**Low-profile waterproof steering servo for 1/10 radio-controlled cars**

**Who needs it and why**
- The customer builds car kits in large numbers and fits one steering servo to each. Its new low chassis has no room for a normal-height servo.
- Cars run through puddles, mud and dust.
- We supply 20,000 a year. The customer reopens the price every year.

**Performance at 6 V**
- Torque: 0.9 N m at stall, held for a few seconds at most.
- Speed: 0.09 s per 60°, unloaded.
- Travel: at least 70° each way from neutral.
- Free play at the horn: 1° at most.

**Steering link**
- Full torque with the link 18 mm from the shaft.
- Two nearer settings, the nearest at 7.5 mm, for gentler steering. The link may sit on either side.

**Fit in the car**
- Pocket: 41 x 20.5 mm, relieved for the lead at the output end.
- Mount: four M3 screws in rubber grommets (5 mm holes), at 48.8 x 10 mm. At most 60 mm over the ears.
- Measured from the mounting face: chassis floor 17 mm below, upper deck 9.5 mm above.
- The deck is 2 mm thick and has a 15 mm hole over the output, 10.4 mm from the mount's middle. The horn swings above it, its top at most 18 mm above the mounting face.
- Output: standard 23-tooth, 6 mm spline with an M3 screw, so that users can fit their own horns.

**Electrical**
- 4.8 to 6 V from the receiver, 3.5 A peak.
- Pulses of 1 to 2 ms, neutral at 1.5 ms.
- Three-pole servo plug, 2.54 mm pitch, supply in the middle.

**Environment and mass**
- IP67.
- 55 g at most with horn.

**Cost**
- Factory cost of 30 US dollars at most, with room for yearly reductions.

**Design reasoning**

### What the brief fixes

The height is the hard limit: 17 + 9.5 = 26.5 mm between chassis floor and upper deck. Motor, electronics and reduction must share it.

At 18 mm, 0.9 N m is a link pull of 0.9 / 0.018 = 50 N. This pull acts above the case, so it tilts the output shaft as well as loading it. The speed asks for 667°/s, or 111 rpm. A small motor turning at 19,400 rpm therefore allows at most about 175:1.

Heights below are measured from the servo's foot.

### Fitting motor and gears into 26.5 mm

| Choice | Taken | Alternative | Why the alternative loses |
|---|---|---|---|
| Motor position | 17 x 13 mm can, upright | Same can on its side, same gears above | 1 + 17 + 11.4 = 29.4 mm |
| Motor length | 13 mm | 15 mm can, with more torque | Roof rises from 25.4 to 27.4 mm |
| Gear axes | Two pins; motor and gear 2 share an axis, gears 1 and 3 the other | An axis for each gear, in line | 37.75 mm from motor to output, before the wheels' radii, in a room 37.8 mm long |
| Gear carrier | Aluminium | Zinc die casting | About 9.5 g becomes 24 g; the servo passes 60 g |
| Rest of the case | Moulded plastic | Aluminium throughout | Two more milled pieces, against the cost aim |
| Motor type | Brushed, coreless | Brushless | Needs a three-phase bridge and rotor sensing, against the cost aim |

With shared axes, motor and output stand 19.75 mm apart. From the can's edge to the output wheel's tip is 36.6 mm, which fits.

### One aluminium piece as deck and heat sink

The middle section is the band of the case, and its closed top is the gear deck. It is 0.8 mm thick over the motor and 1.8 mm over the potentiometer, where a boss carries the lower output bearing.

At stall the motor takes 6 V x 3.1 A = 18.6 W. Paste fills the 0.05 mm gap round the can. Band and motor together store about 15 J/K, so they warm by roughly 1.2 K each second. The coil warms faster, so the controller must cut a lasting stall.

### Four meshes on two pins

| Mesh | Teeth | Module | Torque on the driven gear at 0.9 N m output |
|---|---|---|---|
| Motor to gear 1 | 10:48 | 0.3 | 0.036 N m |
| Gear 1 to gear 2 | 12:46 | 0.3 | 0.12 N m |
| Gear 2 to gear 3 | 11:34 | 0.4 | 0.34 N m |
| Gear 3 to output | 11:32 | 0.5 | 0.90 N m |

- **Ratio and speed:** the ratio is 165.4:1, and 19,400 rpm gives 704°/s unloaded. That leaves 5% for the train's drag, or 0.47 mN m at the motor. The shaft ring takes an estimated 0.25 N/mm x 18.8 mm x 3 mm = 14 mN m at the output, or 14 / (165.4 x 0.65) = 0.13 mN m at the motor, and 0.34 is left for the grease. With 48 teeth on wheel 2 the ratio would be 172.6:1, which leaves only 0.1 mN m for both. Below 0.9 / (0.009 x 0.65) = 154:1 the torque would fall short.
- **Motor torque:** if the greased train passes 65%, or about 90% at each mesh as in the table, the motor must give 0.9 / (165.4 x 0.65) = 8.4 mN m. It stalls at 9.
- **Last mesh:** it carries 0.9 / 0.008 = 113 N. Root stress is about 113 / (3.0 x 0.5 x 0.3) = 250 MPa, but flank pressure is near 1,400 MPa, so the teeth must be hard.
- **First mesh:** it carries only 5.8 N and runs fastest. An acetal wheel is quiet there; its root stress is about 5.8 / (1.0 x 0.3 x 0.5) = 39 MPa, so warm stalls must be tested.

Gear 2 is a hat over a tower on the deck. The motor's pinion turns inside the tower, and gear 2's pin stands on top. Gear 1 reaches the motor pinion through a window in its side.

Each pin is pressed into the deck and steadied by a brass bush in the top cover. The motor lies partly under the centre pin, which limits that pin's seat in the deck to 1.1 mm. The upper bushes are therefore needed to hold the pins square.

### Carrying the link's pull

The lower bearing, 5 x 11 x 3 mm, sits inside the output gear. The upper one, 6 x 10 x 2.5 mm, sits in the top cover, 6.75 mm higher between centres. With each bearing in its own worst direction, and the link level with the horn's top:

- upper: 50 x 14.7 / 6.75 + 120 x 1.4 / 6.75 = 134 N, against a static rating of about 218 N;
- lower: 50 x 7.95 / 6.75 + 120 x 5.35 / 6.75 = 154 N, against about 280 N.

A lug on the output gear meets a post in the top cover at 90° each way. At 0.9 N m the contact, 2.4 x 1.8 mm at 6.4 mm radius, sees 33 MPa. The firmware, not part of this design yet, is to stop at 80°.

### Keeping water out

A nitrile ring lies in each of the two seams, squeezed 23%. Both run inboard of the four case screws, so the screws need no seals. An O-ring seals the shaft, and a rubber grommet is squeezed into a notch at the lead, which is bonded into it.

### Pieces and processes at 20,000 a year

| Pieces | Material | Process | What it asks of the shape |
|---|---|---|---|
| Top cover, bottom cover, horn | PA6-GF30 | Injection moulded | Draft, thin walls |
| Middle section | Aluminium 6061-T6 | Milled from bar, anodised | Pin holes, bearing boss and peg holes all reached from above in one set-up |
| Motor pinion | Brass C360 | Turned, hobbed | Open tooth ends |
| Wheel 1 | Acetal | Moulded onto pinion 1 | Sunken gates |
| Pinions 1 to 3, wheels 2 and 3 | Stainless steel 420 | Turned, hobbed, hardened to 50–52 HRC | Spigots and crown below the root circle |
| Output gear | Stainless steel 420 | Metal injection moulded; wheel induction hardened, seats ground, thread tapped | All forms along one pull |
| Pin bushes | Brass C360 | Turned | Countersunk thrust face |
| Potentiometer key | PA6 | Injection moulded | Crush ribs take up play |
| Grommet | Nitrile rubber | Compression moulded | Core drawn out endways |
| Label, insulator | PET film | Die-cut | Flat |
| Board | FR4, 0.8 mm | Placed and reflowed | Cut round the motor |

Motor, potentiometer, ball bearings, pins, screws, O-rings and the lead with its plug are bought.

### Sensor, board and wires

The potentiometer stands directly under the output and is driven through the nylon key. The board lies beside the motor, on ledges of the bottom cover. Two wires go to the motor and three to the potentiometer. They are about 20 mm long and soldered on the bench, then folded into loops. The flat three-core lead leaves low at the output end.

### Assembly and service

1. Press wheels 2 and 3 onto their pinions, and the key and lower bearing into the output gear. The top cover gets its bushes, the shaft ring and then the upper bearing. Press the second pin into the tower. Slide gear 1 in under the tower and press the centre pin through it.
2. From below, fit the motor, potentiometer and board with its grommet. The motor's two screws go in from above.
3. Lay in the upper seam ring, and grease pins and bearings. Fit gear 2, the output gear and gear 3, then grease the teeth.
4. Lower the top cover: first the shaft enters its bearing, then the pegs their holes, last the pins their bushes.
5. Close the bottom cover, drive four screws from below, and add label, horn and horn screw.

With the horn, case screws and top cover off, gears 2, 3 and the output lift off. Gear 1 is held by a pressed pin and isn't a user's repair.

### Check against the brief

| Target | Verdict |
|---|---|
| 0.9 N m at 6 V | To be tested, with a warm motor too; 0.97 N m expected at 65% efficiency with a cold coil. Copper gains about 0.39% resistance per kelvin, so a coil some 19 K warmer gives just 0.9, and a hotter one less |
| Stall held for seconds | Missed by the sum: 18.6 W into a 2 g copper rotor (0.77 J/K) warms it 24 K each second, so torque falls below 0.9 N m after about 0.8 s. A motor with more stall torque, within 3.5 A, and a heavier coil must be found; coil temperature to be tested |
| 0.09 s per 60° | To be tested; 0.085 s at the motor's free speed, which leaves 5% for the train's drag, or 0.47 mN m at the motor. The shaft ring takes an estimated 0.13; the grease's share is unknown, so a greased, sealed servo must be timed before release |
| 70° each way | Met by the stops, at 90°; the limit at 80° waits for the firmware |
| Play of 1° | To be tested; the teeth give about 0.3°, the whole an estimated 0.7° |
| Link at 18 mm, full torque | To be tested; both bearings hold, but the deck's stress is only an estimate |
| Nearer settings, either side | Both arms have the holes. Bearings hold at 12.75 mm (179 of 218 N, with the link level with the horn's top; more than 3.7 mm higher is too much, so the buyer must give its height); at 7.5 mm full torque, which the brief asks only at 18 mm, overloads the upper one, see below |
| Pocket, mount, ears | Met: 40.8 x 20.2 mm in 41 x 20.5; 48.8 x 10 mm as asked; 54 of 60 mm. Whether the lead's relief takes a grommet 7.6 mm wide and 5.6 long is to be asked |
| Floor and upper deck | Met: 16.6 of 17 mm below the mounting face, 9.0 of 9.5 above; the 13.2 mm boss passes the 15 mm hole. The rubber grommets may give 0.4 mm at most, to be tried in the car |
| Horn height | Met: 16.0 of 18 mm, the arms 2.1 mm above the deck |
| Spline and M3 screw | Met in size: 23 teeth, 5.9 mm over the tips for the nominal 6 mm; the fit of users' own horns is to be tested |
| Supply, 3.5 A peak | To be tested from 4.8 V up; 3.1 A at stall. A reversal at full speed would draw nearly twice that, so the firmware must first short the motor through the bridge, until it turns at less than a tenth of its free speed: 6.6 V / 1.94 ohms = 3.4 A |
| Pulses and plug | Plug met: three poles at 2.54 mm, supply in the middle; pulse response to be tested with firmware |
| IP67 | To be tested |
| 55 g | To be tested; the pieces and the lead add up to roughly 50 g with horn |
| 30 dollars | Not costed, nor the yearly reductions; both need quotes before release. Moulded covers, one milled piece and a brushed motor serve it |

Weak spots, all open until settled as named here:

- At the 7.5 mm hole, full torque would put about 285 N on the upper bearing. That hole is good for about 0.68 N m. The boss leaves no room for a larger bearing, and nothing keeps a stall there below 0.9 N m. At 285 / 218 = 1.3 times the static rating the balls may dent their races, so bearing and deck must be tested with stalls at this hole before release. First, either the firmware needs a limit of 0.68 N m for this hole, if the buyer agrees, or the upper bearing a rating above 285 N.
- The deck under the lower bearing's boss bends at an estimated 100 to 150 MPa at stall, above the alloy's fatigue strength of about 97; to be worked out closely and tested, and the deck thickened if need be.
- Each pin has only about 0.6 mm of full contact in its upper bush; wear there must be tested with repeated stalls.
- There is no clutch or buffer, so a crash load goes straight into the teeth. The buyer must say whether the car has a servo saver; if not, the horn needs one.

design.py (build123d, millimetres) builds the pieces and their assembly, and ends with product, the parts list, where each made piece names the folder of its shop programs. Its other words: bodies: what moves as one, the first standing still; joins: how the copies of a body hold; joints: a tree, each at 0 in the pose drawn; stops: copies that meet at the end of a range; couples: gears, screws, belts and cables; cables: drawn only; order: each copy with the way it comes from, and how far; show: about six seconds of the product at work; yearly: how many are made in a year; spec: the ratings, loads, sizes and flows of such a product; drives: what moves each axis; tools: tool points with their payload. Part 1 of 2:

FILE: design.py
"""Low-profile waterproof digital steering servo: 0.9 N m and 0.09 s per 60 degrees at 6 V."""
import math

from build123d import *


# Case
LENGTH, WIDTH, HEIGHT, CORNER_R = 40.8, 20.2, 25.4, 1.5
BAND_Z, COVER_Z = 4.5, 14.8  # the seams below and above the aluminium band
WALL, FLOOR, MOTOR_FLOOR, ROOF_WALL = 1.5, 1.0, 0.8, 1.1
DRAFT = 0.6
LEAD_IN, EDGE_BREAK = 0.3, 0.15
SCREW_X, SCREW_Y, SCREW_HOLE, SCREW_PILOT = 18.2, 7.9, 2.2, 1.7
ROOM_L, ROOM_W, ROOM_FILLET = LENGTH - 2 * WALL, WIDTH - 2 * WALL, 2.2
LUG, BOTTOM_LUG = 5.1, 5.7  # legs of the corners that take the case screws
BOTTOM_THICKER = 0.2  # the bottom cover's wall is so much thicker, for its groove
# Both seam rings run inboard of the screws, which so need no seals of their own. Each is stretched 5% round its groove's inner wall,
# which keeps it in place, and is squeezed 23%; it fills two thirds of the groove, and 85% with the thickest cord
SEAM_CORD, GROOVE_OUT = 0.6, 0.2  # the groove's inner wall lies so far outside the room
GROOVE_DEPTH, MOULDED_GROOVE_W, MILLED_GROOVE_W = 0.45, 0.9, 1.0
PEG_X, PEG_Y, PEG_D, PEG_L = 4.45, 7.55, 2, 2.4  # two pegs of the top cover stand tight in reamed holes of the deck

# Gear train, 165:1: module, teeth, profile shift, backlash
# Teeth, pins, thrust faces and the open bearings are greased: lithium soap in PAO with PTFE, NLGI 2, 0.3 g, friction 0.08 to 0.1.
# The shaft ring and the seam rings take silicone grease.
# The teeth of wheels 1 and 2 are shifted outward, which gives them broad roots and fills the same centres as the third mesh.
MOTOR_PINION, WHEEL_1 = (0.3, 10, 0.3, 0.02), (0.3, 48, 0.7, 0.03)  # 4.8:1 in the finest module that is hobbed
PINION_1, WHEEL_2 = (0.3, 12, 0.3, 0.015), (0.3, 46, 0.7, 0.015)
PINION_2, WHEEL_3 = (0.4, 11, 0.35, 0.01), (0.4, 34, -0.35, 0.01)
PINION_3, OUTPUT_WHEEL = (0.5, 11, 0.35, 0.01), (0.5, 32, -0.35, 0.02)
PRESSURE_ANGLE = 20
FACE_1, FACE_2, FACE_3, FACE_4 = 1.0, 1.0, 1.8, 3.0
GEAR_GAP, END_PLAY = 0.4, 0.15  # a gear that lifts to its thrust face still clears its neighbours by 0.25
OUTPUT_X = 10.4
CENTRE_X = OUTPUT_X - PINION_3[0] * (PINION_3[1] + OUTPUT_WHEEL[1]) / 2
MOTOR_X = CENTRE_X - PINION_2[0] * (PINION_2[1] + WHEEL_3[1]) / 2
TRAVEL, COMMANDED = 90, 80  # to each stop, and as far as the controller goes

# Motor: a short coreless can, to leave room for four levels of gears
MOTOR_D, MOTOR_L, MOTOR_Z = 17, 13, 1.0
MOTOR_PILOT_D, MOTOR_PILOT_H, MOTOR_SHAFT_D, MOTOR_SHAFT_L = 5, 0.7, 1.5, 2.3
MOTOR_SCREW_R, MOTOR_SCREW_ANGLE, MOTOR_SCREW_D, MOTOR_SCREW_L, MOTOR_SCREW_HOLE, MOTOR_THREAD_DEPTH = 6, 120, 1.6, 2.5, 1.8, 2.3
MOTOR_TAB_Y, MOTOR_TAB_Z, MOTOR_TAB_X = 2.5, 2.0, 9.1
MOTOR_PINION_L, MOTOR_PINION_PRESS = 1.4, 0.02

# The gear deck is the closed top of the aluminium band, level with the seam
DECK_Z, BRIDGE_Z = MOTOR_Z + MOTOR_L, 12.0  # its underside over the motor, and between motor and potentiometer
POT_FACE_Z = 13.0  # its underside over the potentiometer: it is thicker there, since it carries the lower bearing's boss
# Each pin is carried at both ends: pressed into the deck down to the step of its pilot hole, and standing in a bush of the top cover.
# Both seats are short, so the pins are precision ones, close in length and with their ends only broken.
PIN_D, LONG_PIN_L, SHORT_PIN_L, PIN_PILOT_D = 2, 10, 6, 1.5
GEAR_BORE, BUSH_BORE = 2.02, 2.015
PINION_2_BORE, PINION_3_BORE = 2.03, 2.025  # reamed larger, since they close when their wheels are pressed on
BUSH_D, BUSH_SEAT_H, BUSH_PROUD, BUSH_BOSS_D = 3.6, 1.0, 0.2, 5.8  # the bushes stand proud of their bosses, as thrust faces
BUSH_L = BUSH_SEAT_H + BUSH_PROUD
PLASTIC_PRESS, METAL_PRESS = 0.04, 0.02
LEVEL_1 = COVER_Z + 0.2
LEVEL_2 = LEVEL_1 + FACE_1 + GEAR_GAP
LEVEL_4 = LEVEL_2 + FACE_2 + GEAR_GAP  # the output wheel lies under wheel 3
LEVEL_3 = LEVEL_4 + FACE_4 + GEAR_GAP
GEARS_TOP = LEVEL_3 + FACE_3
THRUST_D, THRUST_H = 3.4, 0.1  # gears 2 and 3 meet their bushes with a plain hub
BUSH_Z = GEARS_TOP + THRUST_H + END_PLAY + BUSH_PROUD
PINS_TOP = BUSH_Z + BUSH_SEAT_H - END_PLAY
PIN_BOSS_D, DISH_D, DISH_H = 3.4, 4.0, 0.4  # the centre pin's boss rises into a dish in wheel 1
PIN_BOSS_TOP = LEVEL_1 + DISH_H
GATES, GATE_R, GATE_POCKET_D, GATE_POCKET_H = 3, 3.8, 1.8, 0.3  # wheel 1's gate marks lie sunk in its top, clear of the gears that pass over it
TOWER_D, TOWER_CEILING, TOWER_CAP, TOWER_BOSS_D, TOWER_TOP = 7.6, 16.6, 19.3, 4.4, 19.7
WINDOW_X, WINDOW_W, WINDOW_L = CENTRE_X - 6, 4, 11.6  # where wheel 1 reaches into the tower
HAT_D, HAT_BORE, HAT_H = 10, 8.4, LEVEL_3 - GEAR_GAP - LEVEL_2
HAT_T = LEVEL_2 + HAT_H - TOWER_TOP
SPIGOT_2_D, SPIGOT_3_D, SPIGOT_3_L = 3.5, 4.4, FACE_3 + THRUST_H
PINION_1_L, PINION_2_L, PINION_3_L = LEVEL_4 - PIN_BOSS_TOP, FACE_3 + GEAR_GAP, FACE_4 + GEAR_GAP

# Output: bearings as bore, outside, width
# At 0.9 N m on the horn's outer hole the upper one carries 135 N of its static 218, the lower one 155 of its 280.
UPPER_BEARING, LOWER_BEARING = (6, 10, 2.5), (5, 11, 3)
UPPER_BEARING_Z, LOWER_BEARING_Z = GEARS_TOP + GEAR_GAP, LEVEL_1 + FACE_1 + GEAR_GAP
BEARING_RELIEF, UPPER_RELIEF_D, LOWER_RELIEF_D, DECK_SHOULDER_D, HOUSING_D = 0.2, 8.9, 9.8, 5.7, 12.2
JOURNAL_D, DECK_BOSS_D = UPPER_BEARING[0] - 0.01, LOWER_BEARING[0] - 0.02  # both inner rings slide on; the anodising adds 0.01 to the boss
DECK_BOSS_TOP = LOWER_BEARING_Z + LOWER_BEARING[2] - 0.1
SKIRT_D, COLLAR_D, LOWER_SEAT_D = 12.8, 6.8, LOWER_BEARING[1] - 0.01
WHEEL_ROOM_D = 17.4  # the top cover's walls are eased round the output wheel
SHAFT_CORD, SEAL_BORE, SEAL_H, SHAFT_HOLE = 0.8, 7.25, 0.95, 6.3
SPLINE_TEETH, SPLINE_D, SPLINE_ROOT_D, SPLINE_Z, SHAFT_TOP = 23, 5.9, 5.3, 27.4, 30.0
THREAD_D, THREAD_DEPTH, TAP_DRILL_D, TAP_DRILL_DEPTH = 3, 5.0, 2.5, 6.0
STOP_R, STOP_W, STOP_H, STOP_POST_T = 7.6, 2.0, 2.2, 2.5  # a lug on the output wheel meets each post with a flat of 2.4 x 1.8
KEY_L, KEY_W, KEY_R, KEY_H, KEY_PLAY = 5.0, 3.2, 0.6, 2.2, 0.05  # the socket, and the play a side of the key's body
KEY_RIB_R, KEY_CRUSH, KEY_RIBS_OUTSIDE, KEY_RIBS_INSIDE = 0.3, 0.04, 3.0, 1.8  # crush ribs bridge that play: they stand so far into socket and blade, so far apart
KEY_Z = LOWER_BEARING_Z + LOWER_BEARING[2] + BEARING_RELIEF
# the output gear's heights above its own underside
WHEEL_FROM, WHEEL_TO = LEVEL_4 - LOWER_BEARING_Z, LEVEL_4 + FACE_4 - LOWER_BEARING_Z
SEAT_FROM, SPLINE_FROM, OUTPUT_H = UPPER_BEARING_Z - END_PLAY - LOWER_BEARING_Z, SPLINE_Z - LOWER_BEARING_Z, SHAFT_TOP - LOWER_BEARING_Z

# Potentiometer
POT_D, POT_H, POT_PILOT_D, POT_PILOT_H, POT_SHAFT_D, POT_BLADE = 11, 4.4, 4, 0.9, 3, 1.4
POT_FLOAT = 0.4  # under the key and over the blade's tip, so that no thrust of the output reaches the wiper
POT_LUG_R, POT_LUG_W, POT_LUG_T, POT_SCREW_D, POT_SCREW_PITCH, POT_SCREW_L = 7.6, 3.6, 0.8, 1.6, 0.35, 3
POT_PIN_Y, POT_PIN_PITCH, POT_PIN_L = -4.2, 2, 1.0
POT_Z = POT_FACE_Z - POT_H
POT_ROOM_X, POT_ROOM_D, POT_SEAT_D, POT_SEAT_H, POT_SHAFT_HOLE = 11.7, 14, POT_PILOT_D + 0.1, POT_PILOT_H + 0.1, 3.3
INSULATOR_L, INSULATOR_W, INSULATOR_R, INSULATOR_T = 8, 7, 1.5, 0.2

# Top cover
EAR_Z, EAR_T, EAR_SPAN, EAR_W, EAR_R = 16.6, 2.1, 54, 19.1, 1.5
MOUNT_X, MOUNT_Y, MOUNT_D, MOUNT_MOUTH = 48.8, 10, 5.0, 3.6  # standard servo mount: four rubber grommets at 48 to 49.5 x 10
RIB_T, RIB_TIP_Z, RIB_BLEND = 1.0, 19.9, 0.3
WALL_TOP = 20.3
STEPS = ((0.35, 0.2, 21.4), (0.7, 0.6, 22.3))  # the two steps round the shoulder: inset at the ends and at the sides, top
SHOULDER_Z = STEPS[-1][2]
STEP_BLEND, BOSS_BLEND = 0.15, 0.3
ROOF_HALF, ROOF_LEAN = 9.25, 6  # half width at its foot, lean of its flanks
SLOPE_FOOT_X, SLOPE_TOP_X, FACET_Y, FACET_END_X = -16.8, -13.1, 7.8, 1.0
BOSS_D, BOSS_TOP, NECK_D, NECK_TOP, NECK_LEAN = 13.2, 26.3, 11.2, 27.4, 15  # under the horn
ARC_R, ARC_PITCH, ARC_W, ARC_H, ARC_Y = 7.8, 1.5, 0.7, 0.2, 6.5
ARC_GAPS = (2.2, 2.1, 2.0, 0, 4.2)  # half the gap in the middle of each arc
LABEL_X, LABEL_L, LABEL_W, LABEL_R, LABEL_T, LABEL_MARGIN = -7.4, 7.9, 13.4, 0.8, 0.1, 0.2

# Bottom cover and band
BOTTOM_RIM, BOTTOM_INSET, FOOT_CHAMFER, RELIEF_H, RELIEF_R = 0.7, 0.75, 1.0, 1.6, 2.5
CASE_SCREW_D, CASE_SCREW_L, CASE_HEAD_D, CASE_HEAD_H = 2, 18, 3.5, 0.6  # drawn up to 100 N each: 17 MPa under the head
LIP_L, LIP_H, LIP_PLAY, LIP_RECESS, LEDGE_T, LEDGE_OUT = 3, 0.8, 0.1, 1.0, 1.0, 1.1
LEDGE_X, LEDGE_PIP_IN = (-3.3, 10.4), 0.7
PIP_D, PIP_H, PIP_CRUSH = 0.6, 0.2, 0.04  # pips hold the board, and flatten so that the seam always closes
PIP_GAP = PIP_H - PIP_CRUSH
MOTOR_BORE, MOTOR_SEAT_D = MOTOR_D + 0.1, MOTOR_PILOT_D + 0.05  # the can's face is screwed to the aluminium, and thermal paste fills the gap round it
SADDLE_X, BAND_RIB_R, BAND_RIB_OUT = -2.6, 1.0, 0.8

# Horn
HORN_TOP, HORN_T, HORN_L, HORN_W = 32.6, 2.4, 42.6, 11.8
HORN_HOLES, HORN_HOLE_D = (7.5, 12.75, 18), 1.4
RECESS_D, RECESS_DEPTH, HORN_SCREW_HOLE, HORN_SCREW_L = 6.6, 1.7, 3.2, 5
HUB_D, HUB_Z, SPLINE_PRESS = 9, 27.7, 0.03  # the socket is so much smaller across than the spline: a snug push fit

# Board, lead and grommet
BOARD_T, BOARD_GAP, BOARD_FRONT_X, BOARD_WING_X = 0.8, 0.15, 0.2, -4.0
BOARD_Z = BAND_Z - BOARD_T
LEAD_PAD_X, LEAD_PAD_PITCH, MOTOR_PAD_X, MOTOR_PAD_Y, POT_PAD_Y = 14.8, 2.2, 3.4, 2.5, 6.2
WIRE_D, STRAND_D, MOTOR_WIRE_D, POT_WIRE_D, LEAD_Z = 1.45, 0.7, 0.9, 0.6, 5.9
POT_LOOP_Z = 7.3  # the potentiometer's wires loop between it and the board
NOTCH_W, NOTCH_H, GROMMET_SQUEEZE, FLANGE_T, FLANGE_OUT = 6.2, 2.8, 0.15, 1.0, 0.7
ANCHOR_T, ANCHOR_W, ANCHOR_OUT, TONGUE_W, TONGUE_H = 1.2, 8.6, 1.5, 6.0, 1.2  # the inner flange, and its tongue behind the bottom cover's wall
ANCHOR_X = ROOM_L / 2 - ANCHOR_T
LEAD_GRIP, LEAD_WEB = 0.15, 0.5  # the grommet's bore is tighter than the flat lead, at its cores and between them
SLEEVE_END_X, SLEEVE_ROOT, SLEEVE_TIP = 26.0, (6.8, 4.0), (6.0, 3.1)
PLUG_X = 76
PLUG_L, PLUG_W, PLUG_T, PLUG_PITCH = 14, 7.8, 2.6, 2.54  # three-pole servo plug at 2.54 mm

UP = (Align.CENTER, Align.CENTER, Align.MIN)
DOWN = (Align.CENTER, Align.CENTER, Align.MAX)
SIDES = (-1, 1)
CORNERS = [(sx * SCREW_X, sy * SCREW_Y) for sx in SIDES for sy in SIDES]
PIN_SEATS = [(CENTRE_X, PIN_BOSS_TOP, LONG_PIN_L), (MOTOR_X, TOWER_TOP, SHORT_PIN_L)]
PEGS = [(PEG_X, side * PEG_Y) for side in SIDES]
MOTOR_SCREWS = [(MOTOR_SCREW_R * math.cos(math.radians(MOTOR_SCREW_ANGLE)), s * MOTOR_SCREW_R * math.sin(math.radians(MOTOR_SCREW_ANGLE))) for s in SIDES]


def level(z):
    return Plane.XY.offset(z)


def polar(r, angle):
    return r * math.cos(angle), r * math.sin(angle)


def tip_d(gear):
    module, teeth, shift, _ = gear
    return module * (teeth + 2 + 2 * shift)


def gear_outline(gear):
    """Involute spur teeth with rounded roots, one tooth on +x."""
    module, teeth, shift, backlash = gear
    alpha, pitch = math.radians(PRESSURE_ANGLE), module * teeth / 2
    base, tip, root = pitch * math.cos(alpha), tip_d(gear) / 2, pitch + module * (shift - 1.25)
    foot = root + 0.2 * module
    start = max(base, foot)
    involute = lambda a: math.tan(a) - a
    thickness = module * (math.pi / 2 + 2 * shift * math.tan(alpha)) - backlash
    half = lambda r: thickness / (2 * pitch) + involute(alpha) - involute(math.acos(min(base / r, 1)))
    radii = [start + (tip - start) * (k / 4) ** 1.5 for k in range(5)]
    step = 2 * math.pi / teeth
    with BuildSketch() as outline:
        with BuildLine():
            for at in (k * step for k in range(teeth)):
                for side in SIDES:
                    Spline(*[polar(r, at + side * half(r)) for r in radii])
                    if start > foot:
                        Line(polar(foot, at + side * half(start)), polar(start, at + side * half(start)))
                ThreePointArc(polar(tip, at - half(tip)), polar(tip, at), polar(tip, at + half(tip)))
                ThreePointArc(polar(foot, at + half(start)), polar(root, at + step / 2), polar(foot, at + step - half(start)))
        make_face()
    return outline.sketch


def spline_outline(smaller=0.0):
    """The output's serration, one tooth on +x."""
    tip, root = (SPLINE_D - smaller) / 2, (SPLINE_ROOT_D - smaller) / 2
    step = 2 * math.pi / SPLINE_TEETH
    corners = ((root, -0.42), (tip, -0.1), (tip, 0.1), (root, 0.42))
    with BuildSketch() as outline:
        Polygon(*[polar(r, (k + part) * step) for k in range(SPLINE_TEETH) for r, part in corners], align=None)
    return outline.sketch


def room_outline(lug, inset=0.0):
    """The inside of the case, its corners cut off by the screw lugs."""
    with BuildSketch() as outline:
        Rectangle(ROOM_L - 2 * inset, ROOM_W - 2 * inset)
        chamfer(outline.vertices(), lug - inset * (2 - math.sqrt(2)))
        fillet(outline.vertices(), ROOM_FILLET - inset)
    return outline.sketch


def bottom_room():
    return room_outline(BOTTOM_LUG, BOTTOM_THICKER)


def seam_groove(width):
    return room_outline(LUG, -GROOVE_OUT - width) - room_outline(LUG, -GROOVE_OUT)


def roof_block(inset, z_from):
    """The raised roof: round behind the output, with leaning flanks, a front slope and a facet at each front corner."""
    lean, rise = math.tan(math.radians(ROOF_LEAN)), HEIGHT - SHOULDER_Z
    half, top_half = ROOF_HALF - inset + (SHOULDER_Z - z_from) * lean, ROOF_HALF - rise * lean
    with BuildPart() as roof:
        with BuildSketch(level(z_from)):
            with Locations((OUTPUT_X - LENGTH / 2, 0)):
                SlotCenterToCenter(LENGTH, 2 * half)
        extrude(amount=HEIGHT - inset - z_from, taper=ROOF_LEAN)
        slope = Plane((SLOPE_FOOT_X, 0, SHOULDER_Z), z_dir=(-rise, 0, SLOPE_TOP_X - SLOPE_FOOT_X))
        split(bisect_by=slope.offset(-inset), keep=Keep.BOTTOM)
        for side in SIDES:
            foot, corner, end = Vector(SLOPE_FOOT_X, side * (ROOF_HALF - 0.1), SHOULDER_Z), Vector(SLOPE_TOP_X, side * FACET_Y, HEIGHT), Vector(FACET_END_X, side * top_half, HEIGHT)
            facet = Plane(foot, z_dir=(end - foot).cross(corner - foot) * -side)
            split(bisect_by=facet.offset(-inset), keep=Keep.BOTTOM)
    return roof.part


def arcs_outline():
    with BuildSketch() as arcs:
        for k, gap in enumerate(ARC_GAPS):
            middle = ARC_R + k * ARC_PITCH - ARC_W / 2
            inner, outer = math.degrees(math.asin(gap / middle)), math.degrees(math.asin(ARC_Y / middle))
            for start, sweep in ((-outer, outer - inner), (inner, outer - inner)) if gap else ((-outer, 2 * outer),):
                with BuildLine(mode=Mode.PRIVATE):
                    arc = CenterArc((OUTPUT_X, 0), middle, 180 + start, sweep)
                SlotArc(arc.edge(), ARC_W)
    return arcs.sketch


def ears():
    """Both ears as one plate, each with two open-ended holes."""
    with BuildPart() as plate:
        with BuildSketch(level(EAR_Z)):
            RectangleRounded(EAR_SPAN, EAR_W, EAR_R)
        extrude(amount=EAR_T, taper=DRAFT)
        with BuildSketch(level(EAR_Z + EAR_T)):
            with GridLocations(MOUNT_X, MOUNT_Y, 2, 2):
                Circle(MOUNT_D / 2)
            with GridLocations(EAR_SPAN, MOUNT_Y, 2, 2):
                Rectangle(EAR_SPAN - MOUNT_X, MOUNT_MOUTH)
        extrude(amount=-EAR_T, taper=DRAFT, mode=Mode.SUBTRACT)
        upright = [e for e in plate.edges() if e.bounding_box().size.Z > EAR_T / 2]
        fillet([e for e in upright if abs(e.center().X) > EAR_SPAN / 2 - 0.1 and abs(e.center().Y) < (MOUNT_Y + MOUNT_D) / 2], 0.4)
    return plate.part


def gear_room():
    """What the top cover's core leaves open for the gears."""
    with BuildPart() as room:
        with BuildSketch(level(COVER_Z)):
            add(room_outline(LUG))
        extrude(amount=LEVEL_3 - COVER_Z, taper=DRAFT)
        with BuildSketch(level(COVER_Z)):
            with Locations((OUTPUT_X, 0)):
                Circle(WHEEL_ROOM_D / 2)
        extrude(amount=LEVEL_3 - COVER_Z, taper=DRAFT)
        with BuildPart():  # the room in the roof stops short of the lugs
            add(roof_block(ROOF_WALL, LEVEL_3))
            with BuildSketch(level(LEVEL_3)):
                add(room_outline(LUG, 0.15))
            extrude(amount=HEIGHT - LEVEL_3, taper=DRAFT, mode=Mode.INTERSECT)
        # bosses for the upper bearing and the two pin bushes
        with BuildSketch(level(UPPER_BEARING_Z)):
            with Locations((OUTPUT_X, 0)):
                Circle(HOUSING_D / 2)
        extrude(amount=HEIGHT - UPPER_BEARING_Z, taper=-1, mode=Mode.SUBTRACT)
        with BuildSketch(level(BUSH_Z)):
            with Locations((CENTRE_X, 0), (MOTOR_X, 0)):
                Circle(BUSH_BOSS_D / 2)
        extrude(amount=HEIGHT - BUSH_Z, taper=-1, mode=Mode.SUBTRACT)
        # the two posts that the stop lug meets
        with BuildSketch(level(LEVEL_3)):
            with Locations((OUTPUT_X - (STOP_W + STOP_POST_T) / 2, 0)):
                Rectangle(STOP_POST_T, WIDTH)
                Rectangle(STOP_POST_T, UPPER_BEARING[1] + 0.4, mode=Mode.SUBTRACT)
        extrude(amount=HEIGHT - LEVEL_3, mode=Mode.SUBTRACT)
        # a pillar on each wall, between the wheels, carries a peg
        with BuildSketch(level(COVER_Z)):
            with Locations(*[(x, y + math.copysign(WALL, y)) for x, y in PEGS]):
                SlotCenterToCenter(2 * WALL, PEG_D + 2 * PLASTIC_PRESS, rotation=90)
        extrude(amount=HEIGHT - COVER_Z, taper=-0.5, mode=Mode.SUBTRACT)
        with Locations((OUTPUT_X, 0, UPPER_BEARING_Z)):
            Cylinder((UPPER_BEARING[1] - PLASTIC_PRESS) / 2, UPPER_BEARING[2], align=UP)
            Cone(UPPER_BEARING[1] / 2 + 0.15, UPPER_BEARING[1] / 2 - 0.05, 0.35, align=UP)
        with Locations((OUTPUT_X, 0, UPPER_BEARING_Z + UPPER_BEARING[2])):
            Cylinder(UPPER_RELIEF_D / 2, BEARING_RELIEF, align=UP)
            Cylinder(SEAL_BORE / 2, SEAL_H, align=UP)
            Cylinder(SHAFT_HOLE / 2, NECK_TOP - UPPER_BEARING_Z - UPPER_BEARING[2], align=UP)
        with Locations((CENTRE_X, 0, BUSH_Z), (MOTOR_X, 0, BUSH_Z)):
            Cylinder((BUSH_D - PLASTIC_PRESS) / 2, BUSH_SEAT_H, align=UP)
            Cone(BUSH_D / 2 + EDGE_BREAK, BUSH_D / 2 - EDGE_BREAK, LEAD_IN, align=UP)
    return room.part


def cover_walls():
    """Drafted both ways from the ears' underside, and stepped in at the shoulder."""
    with BuildPart() as walls:
        with BuildSketch(level(EAR_Z)) as plan:
            RectangleRounded(LENGTH, WIDTH, CORNER_R)
        extrude(plan.sketch, WALL_TOP - EAR_Z, taper=DRAFT)
        extrude(plan.sketch, COVER_Z - EAR_Z, taper=DRAFT)
        fillet(walls.edges().group_by(Axis.Z)[-1], STEP_BLEND)
        foot = WALL_TOP
        for at_ends, at_sides, top in STEPS:
            with BuildSketch(level(foot - STEP_BLEND)):
                RectangleRounded(LENGTH - 2 * at_ends, WIDTH - 2 * at_sides, CORNER_R - at_sides / 2)
            extrude(amount=top - foot + STEP_BLEND, taper=2)
            fillet(walls.edges().group_by(Axis.Z)[-1], STEP_BLEND)
            foot = top
    return walls.part


def make_top_cover():
    with BuildPart() as cover:
        # the rib along both ears
        with BuildSketch(level(EAR_Z + EAR_T / 2)):
            Rectangle(EAR_SPAN - 0.1, RIB_T)
        extrude(amount=SHOULDER_Z - EAR_Z - EAR_T / 2, taper=DRAFT)
        with BuildSketch(Plane.XZ):
            for side in SIDES:
                Polygon((side * (LENGTH / 2 - STEPS[-1][0] - 0.1), SHOULDER_Z), (side * EAR_SPAN / 2, RIB_TIP_Z), (side * EAR_SPAN / 2, SHOULDER_Z), align=None)
        extrude(amount=RIB_T, both=True, mode=Mode.SUBTRACT)
        add(cover_walls())
        add(ears())
        fillet([e for e in cover.edges().filter_by(Axis.X).filter_by_position(Axis.Z, EAR_Z + EAR_T - 0.01, EAR_Z + EAR_T + 0.01) if abs(e.center().Y) < RIB_T], RIB_BLEND)
        add(roof_block(0, SHOULDER_Z))
        # output boss, arcs and label recess
        for d, foot, top, lean in ((BOSS_D, HEIGHT, BOSS_TOP, 3), (NECK_D, BOSS_TOP, NECK_TOP, NECK_LEAN)):
            with BuildSketch(level(foot)):
                with Locations((OUTPUT_X, 0)):
                    Circle(d / 2)
            extrude(amount=top - foot, taper=lean)
            fillet(cover.edges().group_by(Axis.Z)[-1], BOSS_BLEND)
        with BuildSketch(level(HEIGHT)):
            add(arcs_outline())
        extrude(amount=ARC_H)
        with BuildSketch(level(HEIGHT)):
            with Locations((LABEL_X, 0)):
                RectangleRounded(LABEL_L + 2 * LABEL_MARGIN, LABEL_W + 2 * LABEL_MARGIN, LABEL_R + LABEL_MARGIN)
        extrude(amount=-LABEL_T, mode=Mode.SUBTRACT)
        # inside
        add(gear_room(), mode=Mode.SUBTRACT)
        with Locations(*[(x, y, COVER_Z) for x, y in PEGS]):
            Cylinder((PEG_D + PLASTIC_PRESS) / 2, PEG_L, align=DOWN)
        chamfer(cover.edges().group_by(Axis.Z)[0], LEAD_IN)
        with BuildSketch(level(COVER_Z)):
            with Locations(*CORNERS):
                Circle(SCREW_PILOT / 2)
        extrude(amount=RELIEF_H + CASE_SCREW_L + 0.6 - COVER_Z, taper=0.5, mode=Mode.SUBTRACT)
        with Locations(*[(x, y, COVER_Z) for x, y in CORNERS]):
            Cone(SCREW_HOLE / 2, SCREW_HOLE / 2 - LEAD_IN, LEAD_IN, align=UP, mode=Mode.SUBTRACT)
    return cover.part


def band_hollow():
    """A saddle round the motor, and a room for the potentiometer, with a rib on each side that holds the board down."""
    with BuildSketch() as hollow:
        add(room_outline(LUG))
        with Locations((SADDLE_X, 0)):
            Rectangle(LENGTH, WIDTH, align=(Align.MAX, Align.CENTER), mode=Mode.SUBTRACT)
        fillet(hollow.vertices().group_by(Axis.X)[0], ROOM_FILLET)
        with Locations((MOTOR_X, 0)):
            Circle(MOTOR_BORE / 2)
        fillet([v for v in hollow.vertices() if abs(v.X - SADDLE_X) < 0.01 and abs(v.Y) < ROOM_W / 2 - ROOM_FILLET - 0.1], 0.3)
        with Locations(*[(LEDGE_X[1], side * (ROOM_W / 2 - BAND_RIB_OUT + BAND_RIB_R)) for side in SIDES]):
            Circle(BAND_RIB_R, mode=Mode.SUBTRACT)
        fillet([v for v in hollow.vertices() if abs(v.X - LEDGE_X[1]) < BAND_RIB_R and abs(abs(v.Y) - ROOM_W / 2) < 0.01], ROOM_FILLET)
    return hollow.sketch


def make_middle_section():
    """Heat sink and gear deck in one: it carries motor, potentiometer, both gear pins and the lower bearing."""
    with BuildPart() as band:
        with BuildSketch(level(BAND_Z)):
            RectangleRounded(LENGTH, WIDTH, CORNER_R)
        extrude(amount=COVER_Z - BAND_Z)
        # on the deck: the tower that carries the second pin above the motor's pinion, and bosses for centre pin and lower bearing
        for x, d, top in ((MOTOR_X, TOWER_D, TOWER_CAP), (MOTOR_X, TOWER_BOSS_D, TOWER_TOP), (CENTRE_X, PIN_BOSS_D, PIN_BOSS_TOP),
                          (OUTPUT_X, DECK_SHOULDER_D, LOWER_BEARING_Z), (OUTPUT_X, DECK_BOSS_D, DECK_BOSS_TOP)):
            with Locations((x, 0, COVER_Z)):
                Cylinder(d / 2, top - COVER_Z, align=UP)
        chamfer([e for e in band.edges().filter_by(GeomType.CIRCLE) if (e.arc_center - (OUTPUT_X, 0, DECK_BOSS_TOP)).length < 0.01], LEAD_IN)
        with BuildSketch(level(COVER_Z)):
            add(seam_groove(MILLED_GROOVE_W))
        extrude(amount=-GROOVE_DEPTH, mode=Mode.SUBTRACT)
        # from below
        with BuildSketch(level(BAND_Z)):
            add(band_hollow())
        extrude(amount=BRIDGE_Z - BAND_Z, mode=Mode.SUBTRACT)
        for x, d, top in ((MOTOR_X, MOTOR_BORE, DECK_Z), (MOTOR_X, MOTOR_SEAT_D, TOWER_CEILING), (POT_ROOM_X, POT_ROOM_D, POT_FACE_Z),
                          (OUTPUT_X, POT_SEAT_D, POT_FACE_Z + POT_SEAT_H), (OUTPUT_X, POT_SHAFT_HOLE, DECK_BOSS_TOP)):
            with Locations((x, 0, BRIDGE_Z)):
                Cylinder(d / 2, top - BRIDGE_Z, align=UP, mode=Mode.SUBTRACT)
        with BuildSketch(level(DECK_Z)):
            with Locations((WINDOW_X, 0)):
                SlotOverall(WINDOW_L, WINDOW_W, rotation=90)
        extrude(amount=TOWER_CEILING - DECK_Z, mode=Mode.SUBTRACT)
        with BuildSketch(level(BAND_Z)):  # room for the bottom cover's lips
            add(room_outline(LUG))
            with Locations((MOTOR_X, 0)):
                Rectangle(LENGTH, WIDTH, align=(Align.MIN, Align.CENTER), mode=Mode.SUBTRACT)
            with Locations((MOTOR_X, 0)):
                Circle(ROOM_W / 2)
        extrude(amount=LIP_RECESS, mode=Mode.SUBTRACT)
        with Locations((LENGTH / 2, 0, BAND_Z)):  # the grommet's notch
            Box(4 * WALL, NOTCH_W, NOTCH_H, align=UP, mode=Mode.SUBTRACT)
        # holes
        for x, top, length in PIN_SEATS:
            with Locations((x, 0, top)):
                Cylinder(PIN_PILOT_D / 2, top - BRIDGE_Z, align=DOWN, mode=Mode.SUBTRACT)
                Cylinder(PIN_D / 2, top - PINS_TOP + length, align=DOWN, mode=Mode.SUBTRACT)
                Cone(PIN_D / 2, PIN_D / 2 + EDGE_BREAK, EDGE_BREAK, align=DOWN, mode=Mode.SUBTRACT)
        for d, places in ((SCREW_HOLE, CORNERS), (PEG_D, PEGS), (POT_SCREW_D, [(OUTPUT_X - POT_LUG_R, 0)]),
                          (MOTOR_SCREW_HOLE, [(MOTOR_X + x, y) for x, y in MOTOR_SCREWS])):
            with Locations(*[(x, y, COVER_Z) for x, y in places]):
                Cylinder(d / 2, COVER_Z - BAND_Z, align=DOWN, mode=Mode.SUBTRACT)
    return band.part


def make_bottom_cover():
    with BuildPart() as cover:
        with BuildSketch(level(BAND_Z)):
            RectangleRounded(LENGTH, WIDTH, CORNER_R)
        extrude(amount=-BOTTOM_RIM)
        extrude(cover.faces().sort_by(Axis.Z)[0], BAND_Z - BOTTOM_RIM, taper=math.degrees(math.atan(BOTTOM_INSET / (BAND_Z - BOTTOM_RIM))))
        with BuildSketch(Plane.XZ):  # the foot is bevelled at both ends
            for side in SIDES:
                toe = side * (LENGTH / 2 - BOTTOM_INSET - FOOT_CHAMFER)
                Polygon((toe, 0), (toe + side * 2 * FOOT_CHAMFER, 0), (toe + side * 2 * FOOT_CHAMFER, 2 * FOOT_CHAMFER), align=None)
        extrude(amount=WIDTH, both=True, mode=Mode.SUBTRACT)
        with BuildSketch():  # the corners are cut back for the screw heads
            with GridLocations(2 * (SCREW_X + RELIEF_R), 2 * (SCREW_Y + RELIEF_R), 2, 2):
                RectangleRounded(4 * RELIEF_R, 4 * RELIEF_R, RELIEF_R)
        extrude(amount=RELIEF_H, mode=Mode.SUBTRACT)
        # inside
        with BuildSketch(level(BAND_Z)):
            add(bottom_room())
        extrude(amount=MOTOR_FLOOR - BAND_Z, taper=DRAFT, mode=Mode.SUBTRACT)
        fillet(cover.faces().filter_by(Plane.XY).filter_by_position(Axis.Z, MOTOR_FLOOR - 0.01, MOTOR_FLOOR + 0.01).edges(), 0.4)
        with BuildSketch(level(MOTOR_FLOOR)):  # the floor is thinner only under the motor
            add(bottom_room())
            Rectangle(LENGTH, WIDTH, align=(Align.MAX, Align.CENTER), mode=Mode.SUBTRACT)
        extrude(amount=FLOOR - MOTOR_FLOOR)
        with BuildSketch(Plane.XZ):  # the floor follows the bevels
            for side in SIDES:
                Polygon((side * (ROOM_L / 2 - 0.9), MOTOR_FLOOR), (side * ROOM_L / 2, MOTOR_FLOOR), (side * ROOM_L / 2, MOTOR_FLOOR + 0.9), align=None)
        extrude(amount=ROOM_W / 2 - BOTTOM_LUG + 1.2, both=True)
        with BuildSketch(level(MOTOR_FLOOR)):  # ledges under the board
            with Locations(*[(x, side * ROOM_W / 2) for x in LEDGE_X for side in SIDES]):
                Rectangle(LEDGE_T, 2 * LEDGE_OUT)
            Rectangle(ROOM_L + 0.2, ROOM_W + 0.2, mode=Mode.INTERSECT)
        extrude(amount=BOARD_Z - PIP_GAP - MOTOR_FLOOR, taper=DRAFT)
        with BuildSketch(level(BOARD_Z - PIP_GAP)):
            with Locations(*[(x, side * (ROOM_W / 2 - LEDGE_PIP_IN)) for x in LEDGE_X for side in SIDES]):
                Circle(PIP_D / 2)
        extrude(amount=PIP_H)
        with BuildSketch(level(BAND_Z)):  # lips that enter the band's corners
            add(room_outline(LUG, LIP_PLAY))
            add(bottom_room(), mode=Mode.SUBTRACT)
            with BuildSketch(mode=Mode.INTERSECT):
                for sx in SIDES:
                    for sy in SIDES:
                        with Locations((sx * (ROOM_L - LUG) / 2, sy * (ROOM_W - LUG) / 2)):
                            Rectangle(LIP_L, LIP_L, rotation=45)
        extrude(amount=LIP_H, taper=2)
        with BuildSketch(level(BAND_Z + LIP_H)):  # the walls are eased round the motor
            with Locations((MOTOR_X, 0)):
                Circle(ROOM_W / 2)
        extrude(amount=MOTOR_FLOOR - BAND_Z - LIP_H, taper=DRAFT / 2, mode=Mode.SUBTRACT)
        with BuildSketch(level(BAND_Z)):
            add(seam_groove(MOULDED_GROOVE_W))
        extrude(amount=-GROOVE_DEPTH, mode=Mode.SUBTRACT)
        with Locations(*[(x, y, RELIEF_H) for x, y in CORNERS]):
            Cylinder(SCREW_HOLE / 2, BAND_Z, align=UP, mode=Mode.SUBTRACT)
    return cover.part


def make_horn():
    """Its top face lies on z = 0."""
    with BuildPart() as horn:
        with BuildSketch(level(-HORN_T)):
            SlotOverall(HORN_L, HORN_W, rotation=90)
        extrude(amount=HORN_T, taper=1)
        fillet(horn.edges().group_by(Axis.Z)[-1], 0.2)
        with BuildSketch(level(-HORN_T)):
            Circle(HUB_D / 2)
        extrude(amount=HUB_Z - HORN_TOP + HORN_T, taper=2)
        fillet(horn.edges().filter_by(GeomType.CIRCLE).group_by(Axis.Z)[1].sort_by(SortBy.RADIUS)[0], 0.6)
        with BuildSketch(level(HUB_Z - HORN_TOP)):
            add(spline_outline(SPLINE_PRESS))
        extrude(amount=SHAFT_TOP - HUB_Z, mode=Mode.SUBTRACT)
        with Locations((0, 0, HUB_Z - HORN_TOP)):
            Cone(SPLINE_D / 2 + 0.15, SPLINE_D / 2 - 0.45, 0.4, align=UP, mode=Mode.SUBTRACT)
        CounterBoreHole(HORN_SCREW_HOLE / 2, RECESS_D / 2, RECESS_DEPTH, HORN_TOP - HUB_Z)
        with Locations(*[(0, side * r) for r in HORN_HOLES for side in SIDES]):
            Hole(HORN_HOLE_D / 2)
    return horn.part


def make_label():
    with BuildPart() as label:
        with BuildSketch():
            RectangleRounded(LABEL_L, LABEL_W, LABEL_R)
        extrude(amount=LABEL_T)
    return label.part


def make_insulator():
    with BuildPart() as sheet:
        with BuildSketch():
            RectangleRounded(INSULATOR_L, INSULATOR_W, INSULATOR_R)
        extrude(amount=INSULATOR_T)
    return sheet.part


def lead_outline():
    with BuildSketch() as outline:
        with GridLocations(WIRE_D, 0, 3, 1):
            Circle((WIRE_D - LEAD_GRIP) / 2)
        Rectangle(2 * WIRE_D, LEAD_WEB)
    return outline.sketch


def make_grommet():
    """The lead runs along x; the case's end face lies on x = 0."""
    across = lambda x: Plane.YZ.offset(x)
    seam, band_room, cover_room = Plane((-LENGTH / 2, 0, BAND_Z - LEAD_Z)), room_outline(LUG), bottom_room()
    with BuildPart() as grommet:
        with BuildSketch(across(FLANGE_T)):
            SlotOverall(*SLEEVE_ROOT)
        with BuildSketch(across(SLEEVE_END_X - LENGTH / 2)):
            SlotOverall(*SLEEVE_TIP)
        loft()
        with BuildSketch(across(0)):
            RectangleRounded(NOTCH_W + 2 * FLANGE_OUT, NOTCH_H + 2 * FLANGE_OUT + 0.4, 1)
        extrude(amount=FLANGE_T)
        with BuildSketch(across(0)):  # the neck, squeezed between the band's notch and the bottom cover
            Rectangle(NOTCH_W + 2 * GROMMET_SQUEEZE, NOTCH_H + 2 * GROMMET_SQUEEZE)
        extrude(amount=-WALL - GROMMET_SQUEEZE)
        for room, width, height in ((band_room, ANCHOR_W, NOTCH_H + ANCHOR_OUT), (cover_room, TONGUE_W, -TONGUE_H)):  # inner flange and tongue lie against the walls
            with BuildSketch(seam):
                add(room)
                with Locations((ANCHOR_X, 0)):
                    Rectangle(2 * ANCHOR_T, width, align=(Align.MIN, Align.CENTER), mode=Mode.INTERSECT)
            extrude(amount=height)
        with BuildSketch(across(-WALL - ANCHOR_T)):
            add(lead_outline())
        extrude(amount=SLEEVE_END_X, mode=Mode.SUBTRACT)
    return grommet.part


def pinion(gear, length, bore, spigot_d=0, spigot_l=0):
    """Teeth from z = 0 to length; a spigot above them, or below them if its length is negative, and then a thrust hub above."""
    with BuildPart() as part:
        with BuildSketch():
            add(gear_outline(gear))
        extrude(amount=length)
        if spigot_l:
            with BuildSketch(level(length if spigot_l > 0 else 0)):
                Circle((spigot_d + METAL_PRESS) / 2)
            extrude(amount=spigot_l)
            chamfer(part.edges().group_by(Axis.Z)[-1 if spigot_l > 0 else 0], EDGE_BREAK)
        if spigot_l < 0:
            Cylinder(THRUST_D / 2, length + THRUST_H, align=UP)
        Hole(bore / 2)
    return part.part


def make_motor_pinion():
    return pinion(MOTOR_PINION, MOTOR_PINION_L, MOTOR_SHAFT_D - MOTOR_PINION_PRESS)


def make_pinion_1():
    return pinion(PINION_1, PINION_1_L, GEAR_BORE)


def make_pinion_2():
    return pinion(PINION_2, PINION_2_L, PINION_2_BORE, SPIGOT_2_D, -HAT_T)


def make_pinion_3():
    return pinion(PINION_3, PINION_3_L, PINION_3_BORE, SPIGOT_3_D, SPIGOT_3_L)


def make_wheel_1():  # moulded onto the teeth of pinion 1
    with BuildPart() as wheel:
        with BuildSketch():
            add(gear_outline(WHEEL_1))
        extrude(amount=FACE_1)
        with BuildSketch(level(DISH_H)):
            add(gear_outline(PINION_1))
        extrude(amount=FACE_1, mode=Mode.SUBTRACT)
        Cylinder(DISH_D / 2, DISH_H, align=UP, mode=Mode.SUBTRACT)
        with BuildSketch(level(FACE_1)):
            with PolarLocations(GATE_R, GATES):
                Circle(GATE_POCKET_D / 2)
        extrude(amount=-GATE_POCKET_H, mode=Mode.SUBTRACT)
    return wheel.part


def make_wheel_2():  # hat-shaped, to stand over the deck's tower
    with BuildPart() as wheel:
        Cylinder(HAT_D / 2, HAT_H, align=UP)
        chamfer(wheel.edges().group_by(Axis.Z)[-1], LEAD_IN)
        with BuildSketch():
            add(gear_outline(WHEEL_2))
        extrude(amount=FACE_2)
        Cylinder(HAT_BORE / 2, HAT_H - HAT_T, align=UP, mode=Mode.SUBTRACT)
        Hole(SPIGOT_2_D / 2)
    return wheel.part


def make_wheel_3():
    with BuildPart() as wheel:
        with BuildSketch():
            add(gear_outline(WHEEL_3))
        extrude(amount=FACE_3)
        Hole(SPIGOT_3_D / 2)
    return wheel.part


def make_output_gear():
    with BuildPart() as gear:
        with BuildSketch(Plane.XZ):
            journal = JOURNAL_D / 2
            Polygon((0, 0), (SKIRT_D / 2, 0), (SKIRT_D / 2, WHEEL_TO), (COLLAR_D / 2 + 0.03, WHEEL_TO), (COLLAR_D / 2, SEAT_FROM), (journal, SEAT_FROM),
                    (journal, SPLINE_FROM - 0.2), (SPLINE_D / 2 + 0.01, SPLINE_FROM), (0, SPLINE_FROM), align=None)
        revolve(axis=Axis.Z)
        with BuildSketch(level(WHEEL_FROM)):
            add(gear_outline(OUTPUT_WHEEL))
        extrude(amount=FACE_4)
        with BuildSketch(level(WHEEL_TO)):  # the stop lug
            Rectangle(STOP_R, STOP_W, align=(Align.MIN, Align.CENTER))
        extrude(amount=STOP_H)
        with BuildSketch(level(SPLINE_FROM)):
            add(spline_outline())
        extrude(amount=OUTPUT_H - SPLINE_FROM)
        with BuildSketch(Plane.XZ):  # the lead-in for seal, bearing and horn
            Polygon((SPLINE_D / 2 - 0.4, OUTPUT_H), (SPLINE_D / 2 + 0.1, OUTPUT_H), (SPLINE_D / 2 + 0.1, OUTPUT_H - 0.5), align=None)
        revolve(axis=Axis.Z, mode=Mode.SUBTRACT)
        Cylinder(LOWER_SEAT_D / 2, LOWER_BEARING[2], align=UP, mode=Mode.SUBTRACT)
        Cone(LOWER_SEAT_D / 2 + LEAD_IN, LOWER_SEAT_D / 2, LEAD_IN, align=UP, mode=Mode.SUBTRACT)
        Cylinder(LOWER_RELIEF_D / 2, KEY_Z - LOWER_BEARING_Z, align=UP, mode=Mode.SUBTRACT)
        with BuildSketch(level(KEY_Z - LOWER_BEARING_Z)):  # the key's socket, and its lead-in
            RectangleRounded(KEY_L, KEY_W, KEY_R)
        extrude(amount=KEY_H, mode=Mode.SUBTRACT)
        mouth = gear.faces().filter_by(Plane.XY).filter_by_position(Axis.Z, KEY_Z - LOWER_BEARING_Z - 0.01, KEY_Z - LOWER_BEARING_Z + 0.01)[0]
        chamfer(mouth.inner_wires()[0].edges(), LEAD_IN)
        with Locations((0, 0, OUTPUT_H)):
            Cylinder(THREAD_D / 2, THREAD_DEPTH, align=DOWN, mode=Mode.SUBTRACT)
            Cylinder(TAP_DRILL_D / 2, TAP_DRILL_DEPTH, align=DOWN, mode=Mode.SUBTRACT)
        with Locations((0, 0, OUTPUT_H - TAP_DRILL_DEPTH)):
            Cone(0, TAP_DRILL_D / 2, 0.3 * TAP_DRILL_D, align=DOWN, mode=Mode.SUBTRACT)
    return gear.part


def blade_outline(play=0.0):
    with BuildSketch() as outline:
        Circle(POT_SHAFT_D / 2 + play)
        Rectangle(2 * POT_SHAFT_D, POT_BLADE + 2 * play, mode=Mode.INTERSECT)
    return outline.sketch


def make_pot_key():
    with BuildPart() as key:
        with BuildSketch():
            RectangleRounded(KEY_L - 2 * KEY_PLAY, KEY_W - 2 * KEY_PLAY, KEY_R)
            add(blade_outline(KEY_PLAY), mode=Mode.SUBTRACT)
            with GridLocations(KEY_RIBS_OUTSIDE, KEY_W + 2 * (KEY_CRUSH - KEY_RIB_R), 2, 2):
                Circle(KEY_RIB_R)
            with GridLocations(KEY_RIBS_INSIDE, POT_BLADE + 2 * (KEY_RIB_R - KEY_CRUSH), 2, 2):
                Circle(KEY_RIB_R)
        extrude(amount=KEY_H)
    return key.part


def make_pin_bush():
    with BuildPart() as bush:
        Cylinder(BUSH_D / 2, BUSH_L, align=DOWN)
        CounterSinkHole(BUSH_BORE / 2, BUSH_BORE / 2 + LEAD_IN, counter_sink_angle=90)
    return bush.part


def board_corners():
    """The board's edge: against the grommet's tongue, clear of the bottom cover's lugs, with a wing on each side of the motor."""
    x, y = ROOM_L / 2 - BOTTOM_THICKER - BOARD_GAP, ROOM_W / 2 - BOTTOM_THICKER - BOARD_GAP
    half = [(ANCHOR_X, y - BOTTOM_LUG + x - ANCHOR_X), (x - BOTTOM_LUG, y), (BOARD_WING_X, y), (BOARD_WING_X, y - 1.1), (BOARD_FRONT_X, 2.9)]
    return half + [(px, -py) for px, py in reversed(half)]


def make_board():
    with BuildPart() as board:
        with BuildSketch():
            Polygon(*board_corners(), align=None)
        extrude(amount=BOARD_T)
    return board.part


# Bought parts


def make_motor():
    """Can, fixed magnet and brush cap; the front face lies on z = 0."""
    with BuildPart() as motor:
        Cylinder(MOTOR_D / 2, MOTOR_L, align=DOWN)
        chamfer(motor.edges().filter_by(GeomType.CIRCLE), 0.3)
        Cylinder(MOTOR_PILOT_D / 2, MOTOR_PILOT_H, align=UP)
        with BuildSketch(Plane.XZ):  # the air gap in which the coil turns
            Polygon((0, -9.7), (6.4, -9.7), (6.4, -2.6), (7.7, -2.6), (7.7, -11.3), (0, -11.3), align=None)
        revolve(axis=Axis.Z, mode=Mode.SUBTRACT)
        with Locations((0, 0, MOTOR_PILOT_H)):
            Cylinder(MOTOR_SHAFT_D / 2 + 0.02, MOTOR_L, align=DOWN, mode=Mode.SUBTRACT)
        with Locations(*MOTOR_SCREWS):
            Cylinder(MOTOR_SCREW_D / 2, MOTOR_THREAD_DEPTH, align=DOWN, mode=Mode.SUBTRACT)
        with Locations(*[(MOTOR_TAB_X, side * MOTOR_TAB_Y, MOTOR_TAB_Z - DECK_Z) for side in SIDES]):
            Box(1.5, 1, 0.3, align=(Align.MAX, Align.CENTER, Align.CENTER))
    return motor.part


def make_motor_rotor():
    """Shaft, commutator disc and the self-supporting wire cup."""
    with BuildPart() as rotor:
        with BuildSketch(Plane.XZ):
            r = MOTOR_SHAFT_D / 2
            Polygon((0, MOTOR_SHAFT_L), (r, MOTOR_SHAFT_L), (r, -9.9), (6.7, -9.9), (6.7, -3), (7.4, -3), (7.4, -11), (r, -11), (r, -12.2), (0, -12.2), align=None)
        revolve(axis=Axis.Z)
    return rotor.part


def make_potentiometer():
    """Its mounting face lies on z = 0."""
    with BuildPart() as pot:
        Cylinder(POT_D / 2, POT_H, align=DOWN)
        chamfer(pot.edges().group_by(Axis.Z)[-1], 0.3)
        Cylinder(POT_PILOT_D / 2, POT_PILOT_H, align=UP)
        with BuildSketch(level(BRIDGE_Z - POT_LUG_T - POT_FACE_Z)):
            with Locations((-POT_LUG_R / 2, 0)):
                SlotCenterToCenter(POT_LUG_R, POT_LUG_W)
            with Locations((-POT_LUG_R, 0)):
                Circle(POT_SCREW_D / 2 + 0.1, mode=Mode.SUBTRACT)
        extrude(amount=POT_LUG_T)
        with Locations((0, POT_PIN_Y, -POT_H)):
            with GridLocations(POT_PIN_PITCH, 0, 3, 1):
                Box(0.8, 0.3, POT_PIN_L, align=DOWN)
        with Locations((0, 0, 1 - POT_H)):
            Cylinder(POT_SHAFT_D / 2 + 0.02, POT_H + POT_PILOT_H, align=UP, mode=Mode.SUBTRACT)
    return pot.part


def make_pot_shaft():
    with BuildPart() as shaft:
        with Locations((0, 0, 1 - POT_H)):
            Cylinder(POT_SHAFT_D / 2, KEY_Z - POT_FLOAT - POT_Z - 1, align=UP)
        with BuildSketch(level(KEY_Z - POT_FLOAT - POT_FACE_Z)):
            add(blade_outline())
        extrude(amount=KEY_H)
        chamfer(shaft.edges().group_by(Axis.Z)[-1], LEAD_IN)
    return shaft.part


def bearing_ring(size, outer):
    bore, outside, width = size
    section, pitch = (outside - bore) / 2, (outside + bore) / 4
    with BuildPart() as ring:
        with BuildSketch(Plane.XZ) as profile:
            with Locations((pitch + (0.35 if outer else -0.35) * section, width / 2)):
                Rectangle(0.3 * section, width)
            chamfer(profile.vertices(), 0.1)
            with Locations((pitch, width / 2)):
                Circle(0.29 * section, mode=Mode.SUBTRACT)
        revolve(axis=Axis.Z)
    return ring.part


def bearing_balls(size):
    bore, outside, width = size
    section, pitch = (outside - bore) / 2, (outside + bore) / 4
    with BuildPart() as balls:
        with BuildSketch(Plane.XZ):  # the cage
            with Locations((pitch, width / 2)):
                Rectangle(0.15 * section, 0.2 * section)
        revolve(axis=Axis.Z)
        with Locations((0, 0, width / 2)):
            with PolarLocations(pitch, 11):
                Sphere(0.28 * section)
    return balls.part


def dowel(d, length):
    with BuildPart() as pin:
        Cylinder(d / 2, length, align=UP)
        chamfer(pin.edges().filter_by(GeomType.CIRCLE), EDGE_BREAK)
    return pin.part


def cross_screw(d, length, head_d, head_h):
    """A pan head with a cross recess; the head bears on z = 0."""
    with BuildPart() as screw:
        Cylinder(d / 2, length, align=DOWN)
        chamfer(screw.edges().group_by(Axis.Z)[0], 0.12 * d)
        Cylinder(head_d / 2, head_h, align=UP)
        fillet(screw.edges().group_by(Axis.Z)[-1], 0.4 * head_h)
        for plane in (Plane.XZ, Plane.YZ):
            with BuildSketch(plane):
                Polygon((-0.28 * head_d, head_h), (-0.08 * head_d, 0.1 * head_h), (0.08 * head_d, 0.1 * head_h), (0.28 * head_d, head_h), align=None)
            extrude(amount=0.065 * head_d, both=True, mode=Mode.SUBTRACT)
        with Locations((0, 0, head_h)):
            Cone(0.05 * head_d, 0.17 * head_d, 0.9 * head_h, align=DOWN, mode=Mode.SUBTRACT)
    return screw.part


def o_ring(bore, cord):
    with BuildPart() as ring:
        Torus((bore + cord) / 2, cord / 2)
    return ring.part

def make_seam_ring():
    """An O-ring, as it lies in the seam's groove."""
    path = room_outline(LUG, -GROOVE_OUT - SEAM_CORD / 2).wire()
    with BuildPart() as ring:
        with BuildSketch(Plane(path @ 0, z_dir=path % 0)):
            Circle(SEAM_CORD / 2)
        sweep(path=path)
    return ring.part


def make_plug():
    with BuildPart() as plug:
        with BuildSketch(Plane.YZ) as section:
            Rectangle(PLUG_W, PLUG_T, align=(Align.CENTER, Align.MIN))
            chamfer(section.vertices().group_by(Axis.Y)[-1], 0.6)  # the key
        extrude(amount=PLUG_L)
        for y in (-PLUG_PITCH, 0, PLUG_PITCH):
            with Locations((0, y, PLUG_T / 2)):
                Box(4, 1.7, 1.7, mode=Mode.SUBTRACT)
            with Locations((PLUG_L, y, PLUG_T / 2)):
                Box(12, 0.9, 0.9, mode=Mode.SUBTRACT)
            with Locations((PLUG_L / 2, y, PLUG_T)):  # the contacts' latch windows
                Box(2.5, 1.4, 1, mode=Mode.SUBTRACT)
    return plug.part


def on_axis(x, z, half_tooth_of=None):
    """A place on one of the three upright axes; turned half a tooth where a gap must face the mating tooth."""
    return Location((x, 0, z), (0, 0, 180 / half_tooth_of[1] if half_tooth_of else 0))


def hanging(x, y, z):
    return Location((x, y, z), (180, 0, 0))


if __name__ == "__main__":
    bush, seam_ring = make_pin_bush(), make_seam_ring()
    case_screw = cross_screw(CASE_SCREW_D, CASE_SCREW_L, CASE_HEAD_D, CASE_HEAD_H)
    motor_screw = cross_screw(MOTOR_SCREW_D, MOTOR_SCREW_L, 2.5, 0.8)
    upper, lower = on_axis(OUTPUT_X, UPPER_BEARING_Z), on_axis(OUTPUT_X, LOWER_BEARING_Z)
    assembly = Compound(children=[
        Location() * make_middle_section(),  # Middle section-1
        Location() * make_bottom_cover(),  # Bottom cover-1
        Location() * make_top_cover(),  # Top cover-1
        Location((LABEL_X, 0, HEIGHT - LABEL_T)) * make_label(),  # Label-1
        on_axis(OUTPUT_X, HORN_TOP) * make_horn(),  # Horn-1
        Location((OUTPUT_X, 0, HORN_TOP - RECESS_DEPTH), (0, 0, 15)) * cross_screw(THREAD_D, HORN_SCREW_L, 5.6, 1.4),  # Horn screw-1
        on_axis(MOTOR_X, DECK_Z) * make_motor(),  # Motor-1
        on_axis(MOTOR_X, DECK_Z) * make_motor_rotor(),  # Motor rotor-1
        *[Location((MOTOR_X + x, y, COVER_Z)) * motor_screw for x, y in MOTOR_SCREWS],  # Motor screw
        on_axis(MOTOR_X, DECK_Z + MOTOR_SHAFT_L - MOTOR_PINION_L, MOTOR_PINION) * make_motor_pinion(),  # Motor pinion-1
        on_axis(CENTRE_X, LEVEL_1) * make_wheel_1(),  # Wheel 1-1
        on_axis(CENTRE_X, PIN_BOSS_TOP) * make_pinion_1(),  # Pinion 1-1
        on_axis(MOTOR_X, LEVEL_2, WHEEL_2) * make_wheel_2(),  # Wheel 2-1
        on_axis(MOTOR_X, LEVEL_2 + HAT_H, PINION_2) * make_pinion_2(),  # Pinion 2-1
        on_axis(CENTRE_X, LEVEL_3) * make_wheel_3(),  # Wheel 3-1
        on_axis(CENTRE_X, LEVEL_4, PINION_3) * make_pinion_3(),  # Pinion 3-1
        lower * make_output_gear(),  # Output gear-1
        on_axis(CENTRE_X, PINS_TOP - LONG_PIN_L) * dowel(PIN_D, LONG_PIN_L),  # Centre pin-1
        on_axis(MOTOR_X, PINS_TOP - SHORT_PIN_L) * dowel(PIN_D, SHORT_PIN_L),  # Second pin-1
        *[hanging(x, 0, BUSH_Z - BUSH_PROUD) * bush for x in (CENTRE_X, MOTOR_X)],  # Pin bush
        upper * bearing_ring(UPPER_BEARING, True),  # Upper bearing outer ring-1
        upper * bearing_ring(UPPER_BEARING, False),  # Upper bearing inner ring-1
        upper * bearing_balls(UPPER_BEARING),  # Upper bearing balls-1
        lower * bearing_ring(LOWER_BEARING, True),  # Lower bearing outer ring-1
        lower * bearing_ring(LOWER_BEARING, False),  # Lower bearing inner ring-1
        lower * bearing_balls(LOWER_BEARING),  # Lower bearing balls-1
        on_axis(OUTPUT_X, UPPER_BEARING_Z + UPPER_BEARING[2] + SEAL_H - SHAFT_CORD / 2) * o_ring(UPPER_BEARING[0], SHAFT_CORD),  # Shaft ring-1
        on_axis(OUTPUT_X, POT_FACE_Z) * make_potentiometer(),  # Potentiometer-1
        on_axis(OUTPUT_X, POT_FACE_Z) * make_pot_shaft(),  # Potentiometer shaft-1
        on_axis(OUTPUT_X, KEY_Z) * make_pot_key(),  # Potentiometer key-1
        hanging(OUTPUT_X - POT_LUG_R, 0, BRIDGE_Z - POT_LUG_T) * cross_screw(POT_SCREW_D, POT_SCREW_L, 3.0, 0.9),  # Potentiometer screw-1
        on_axis(OUTPUT_X, POT_Z - INSULATOR_T) * make_insulator(),  # Insulator-1
        Location((0, 0, BOARD_Z)) * make_board(),  # Board-1
        on_axis(LENGTH / 2, LEAD_Z) * make_grommet(),  # Grommet-1
        Location((0, 0, BAND_Z - GROOVE_DEPTH / 2)) * seam_ring,  # Seam ring-1
        Location((0, 0, COVER_Z - GROOVE_DEPTH / 2)) * seam_ring,  # Seam ring-2
        *[hanging(x, y, RELIEF_H) * case_screw for x, y in CORNERS],  # Case screw
        Location((PLUG_X, 0, 0)) * make_plug(),  # Plug-1
    ])
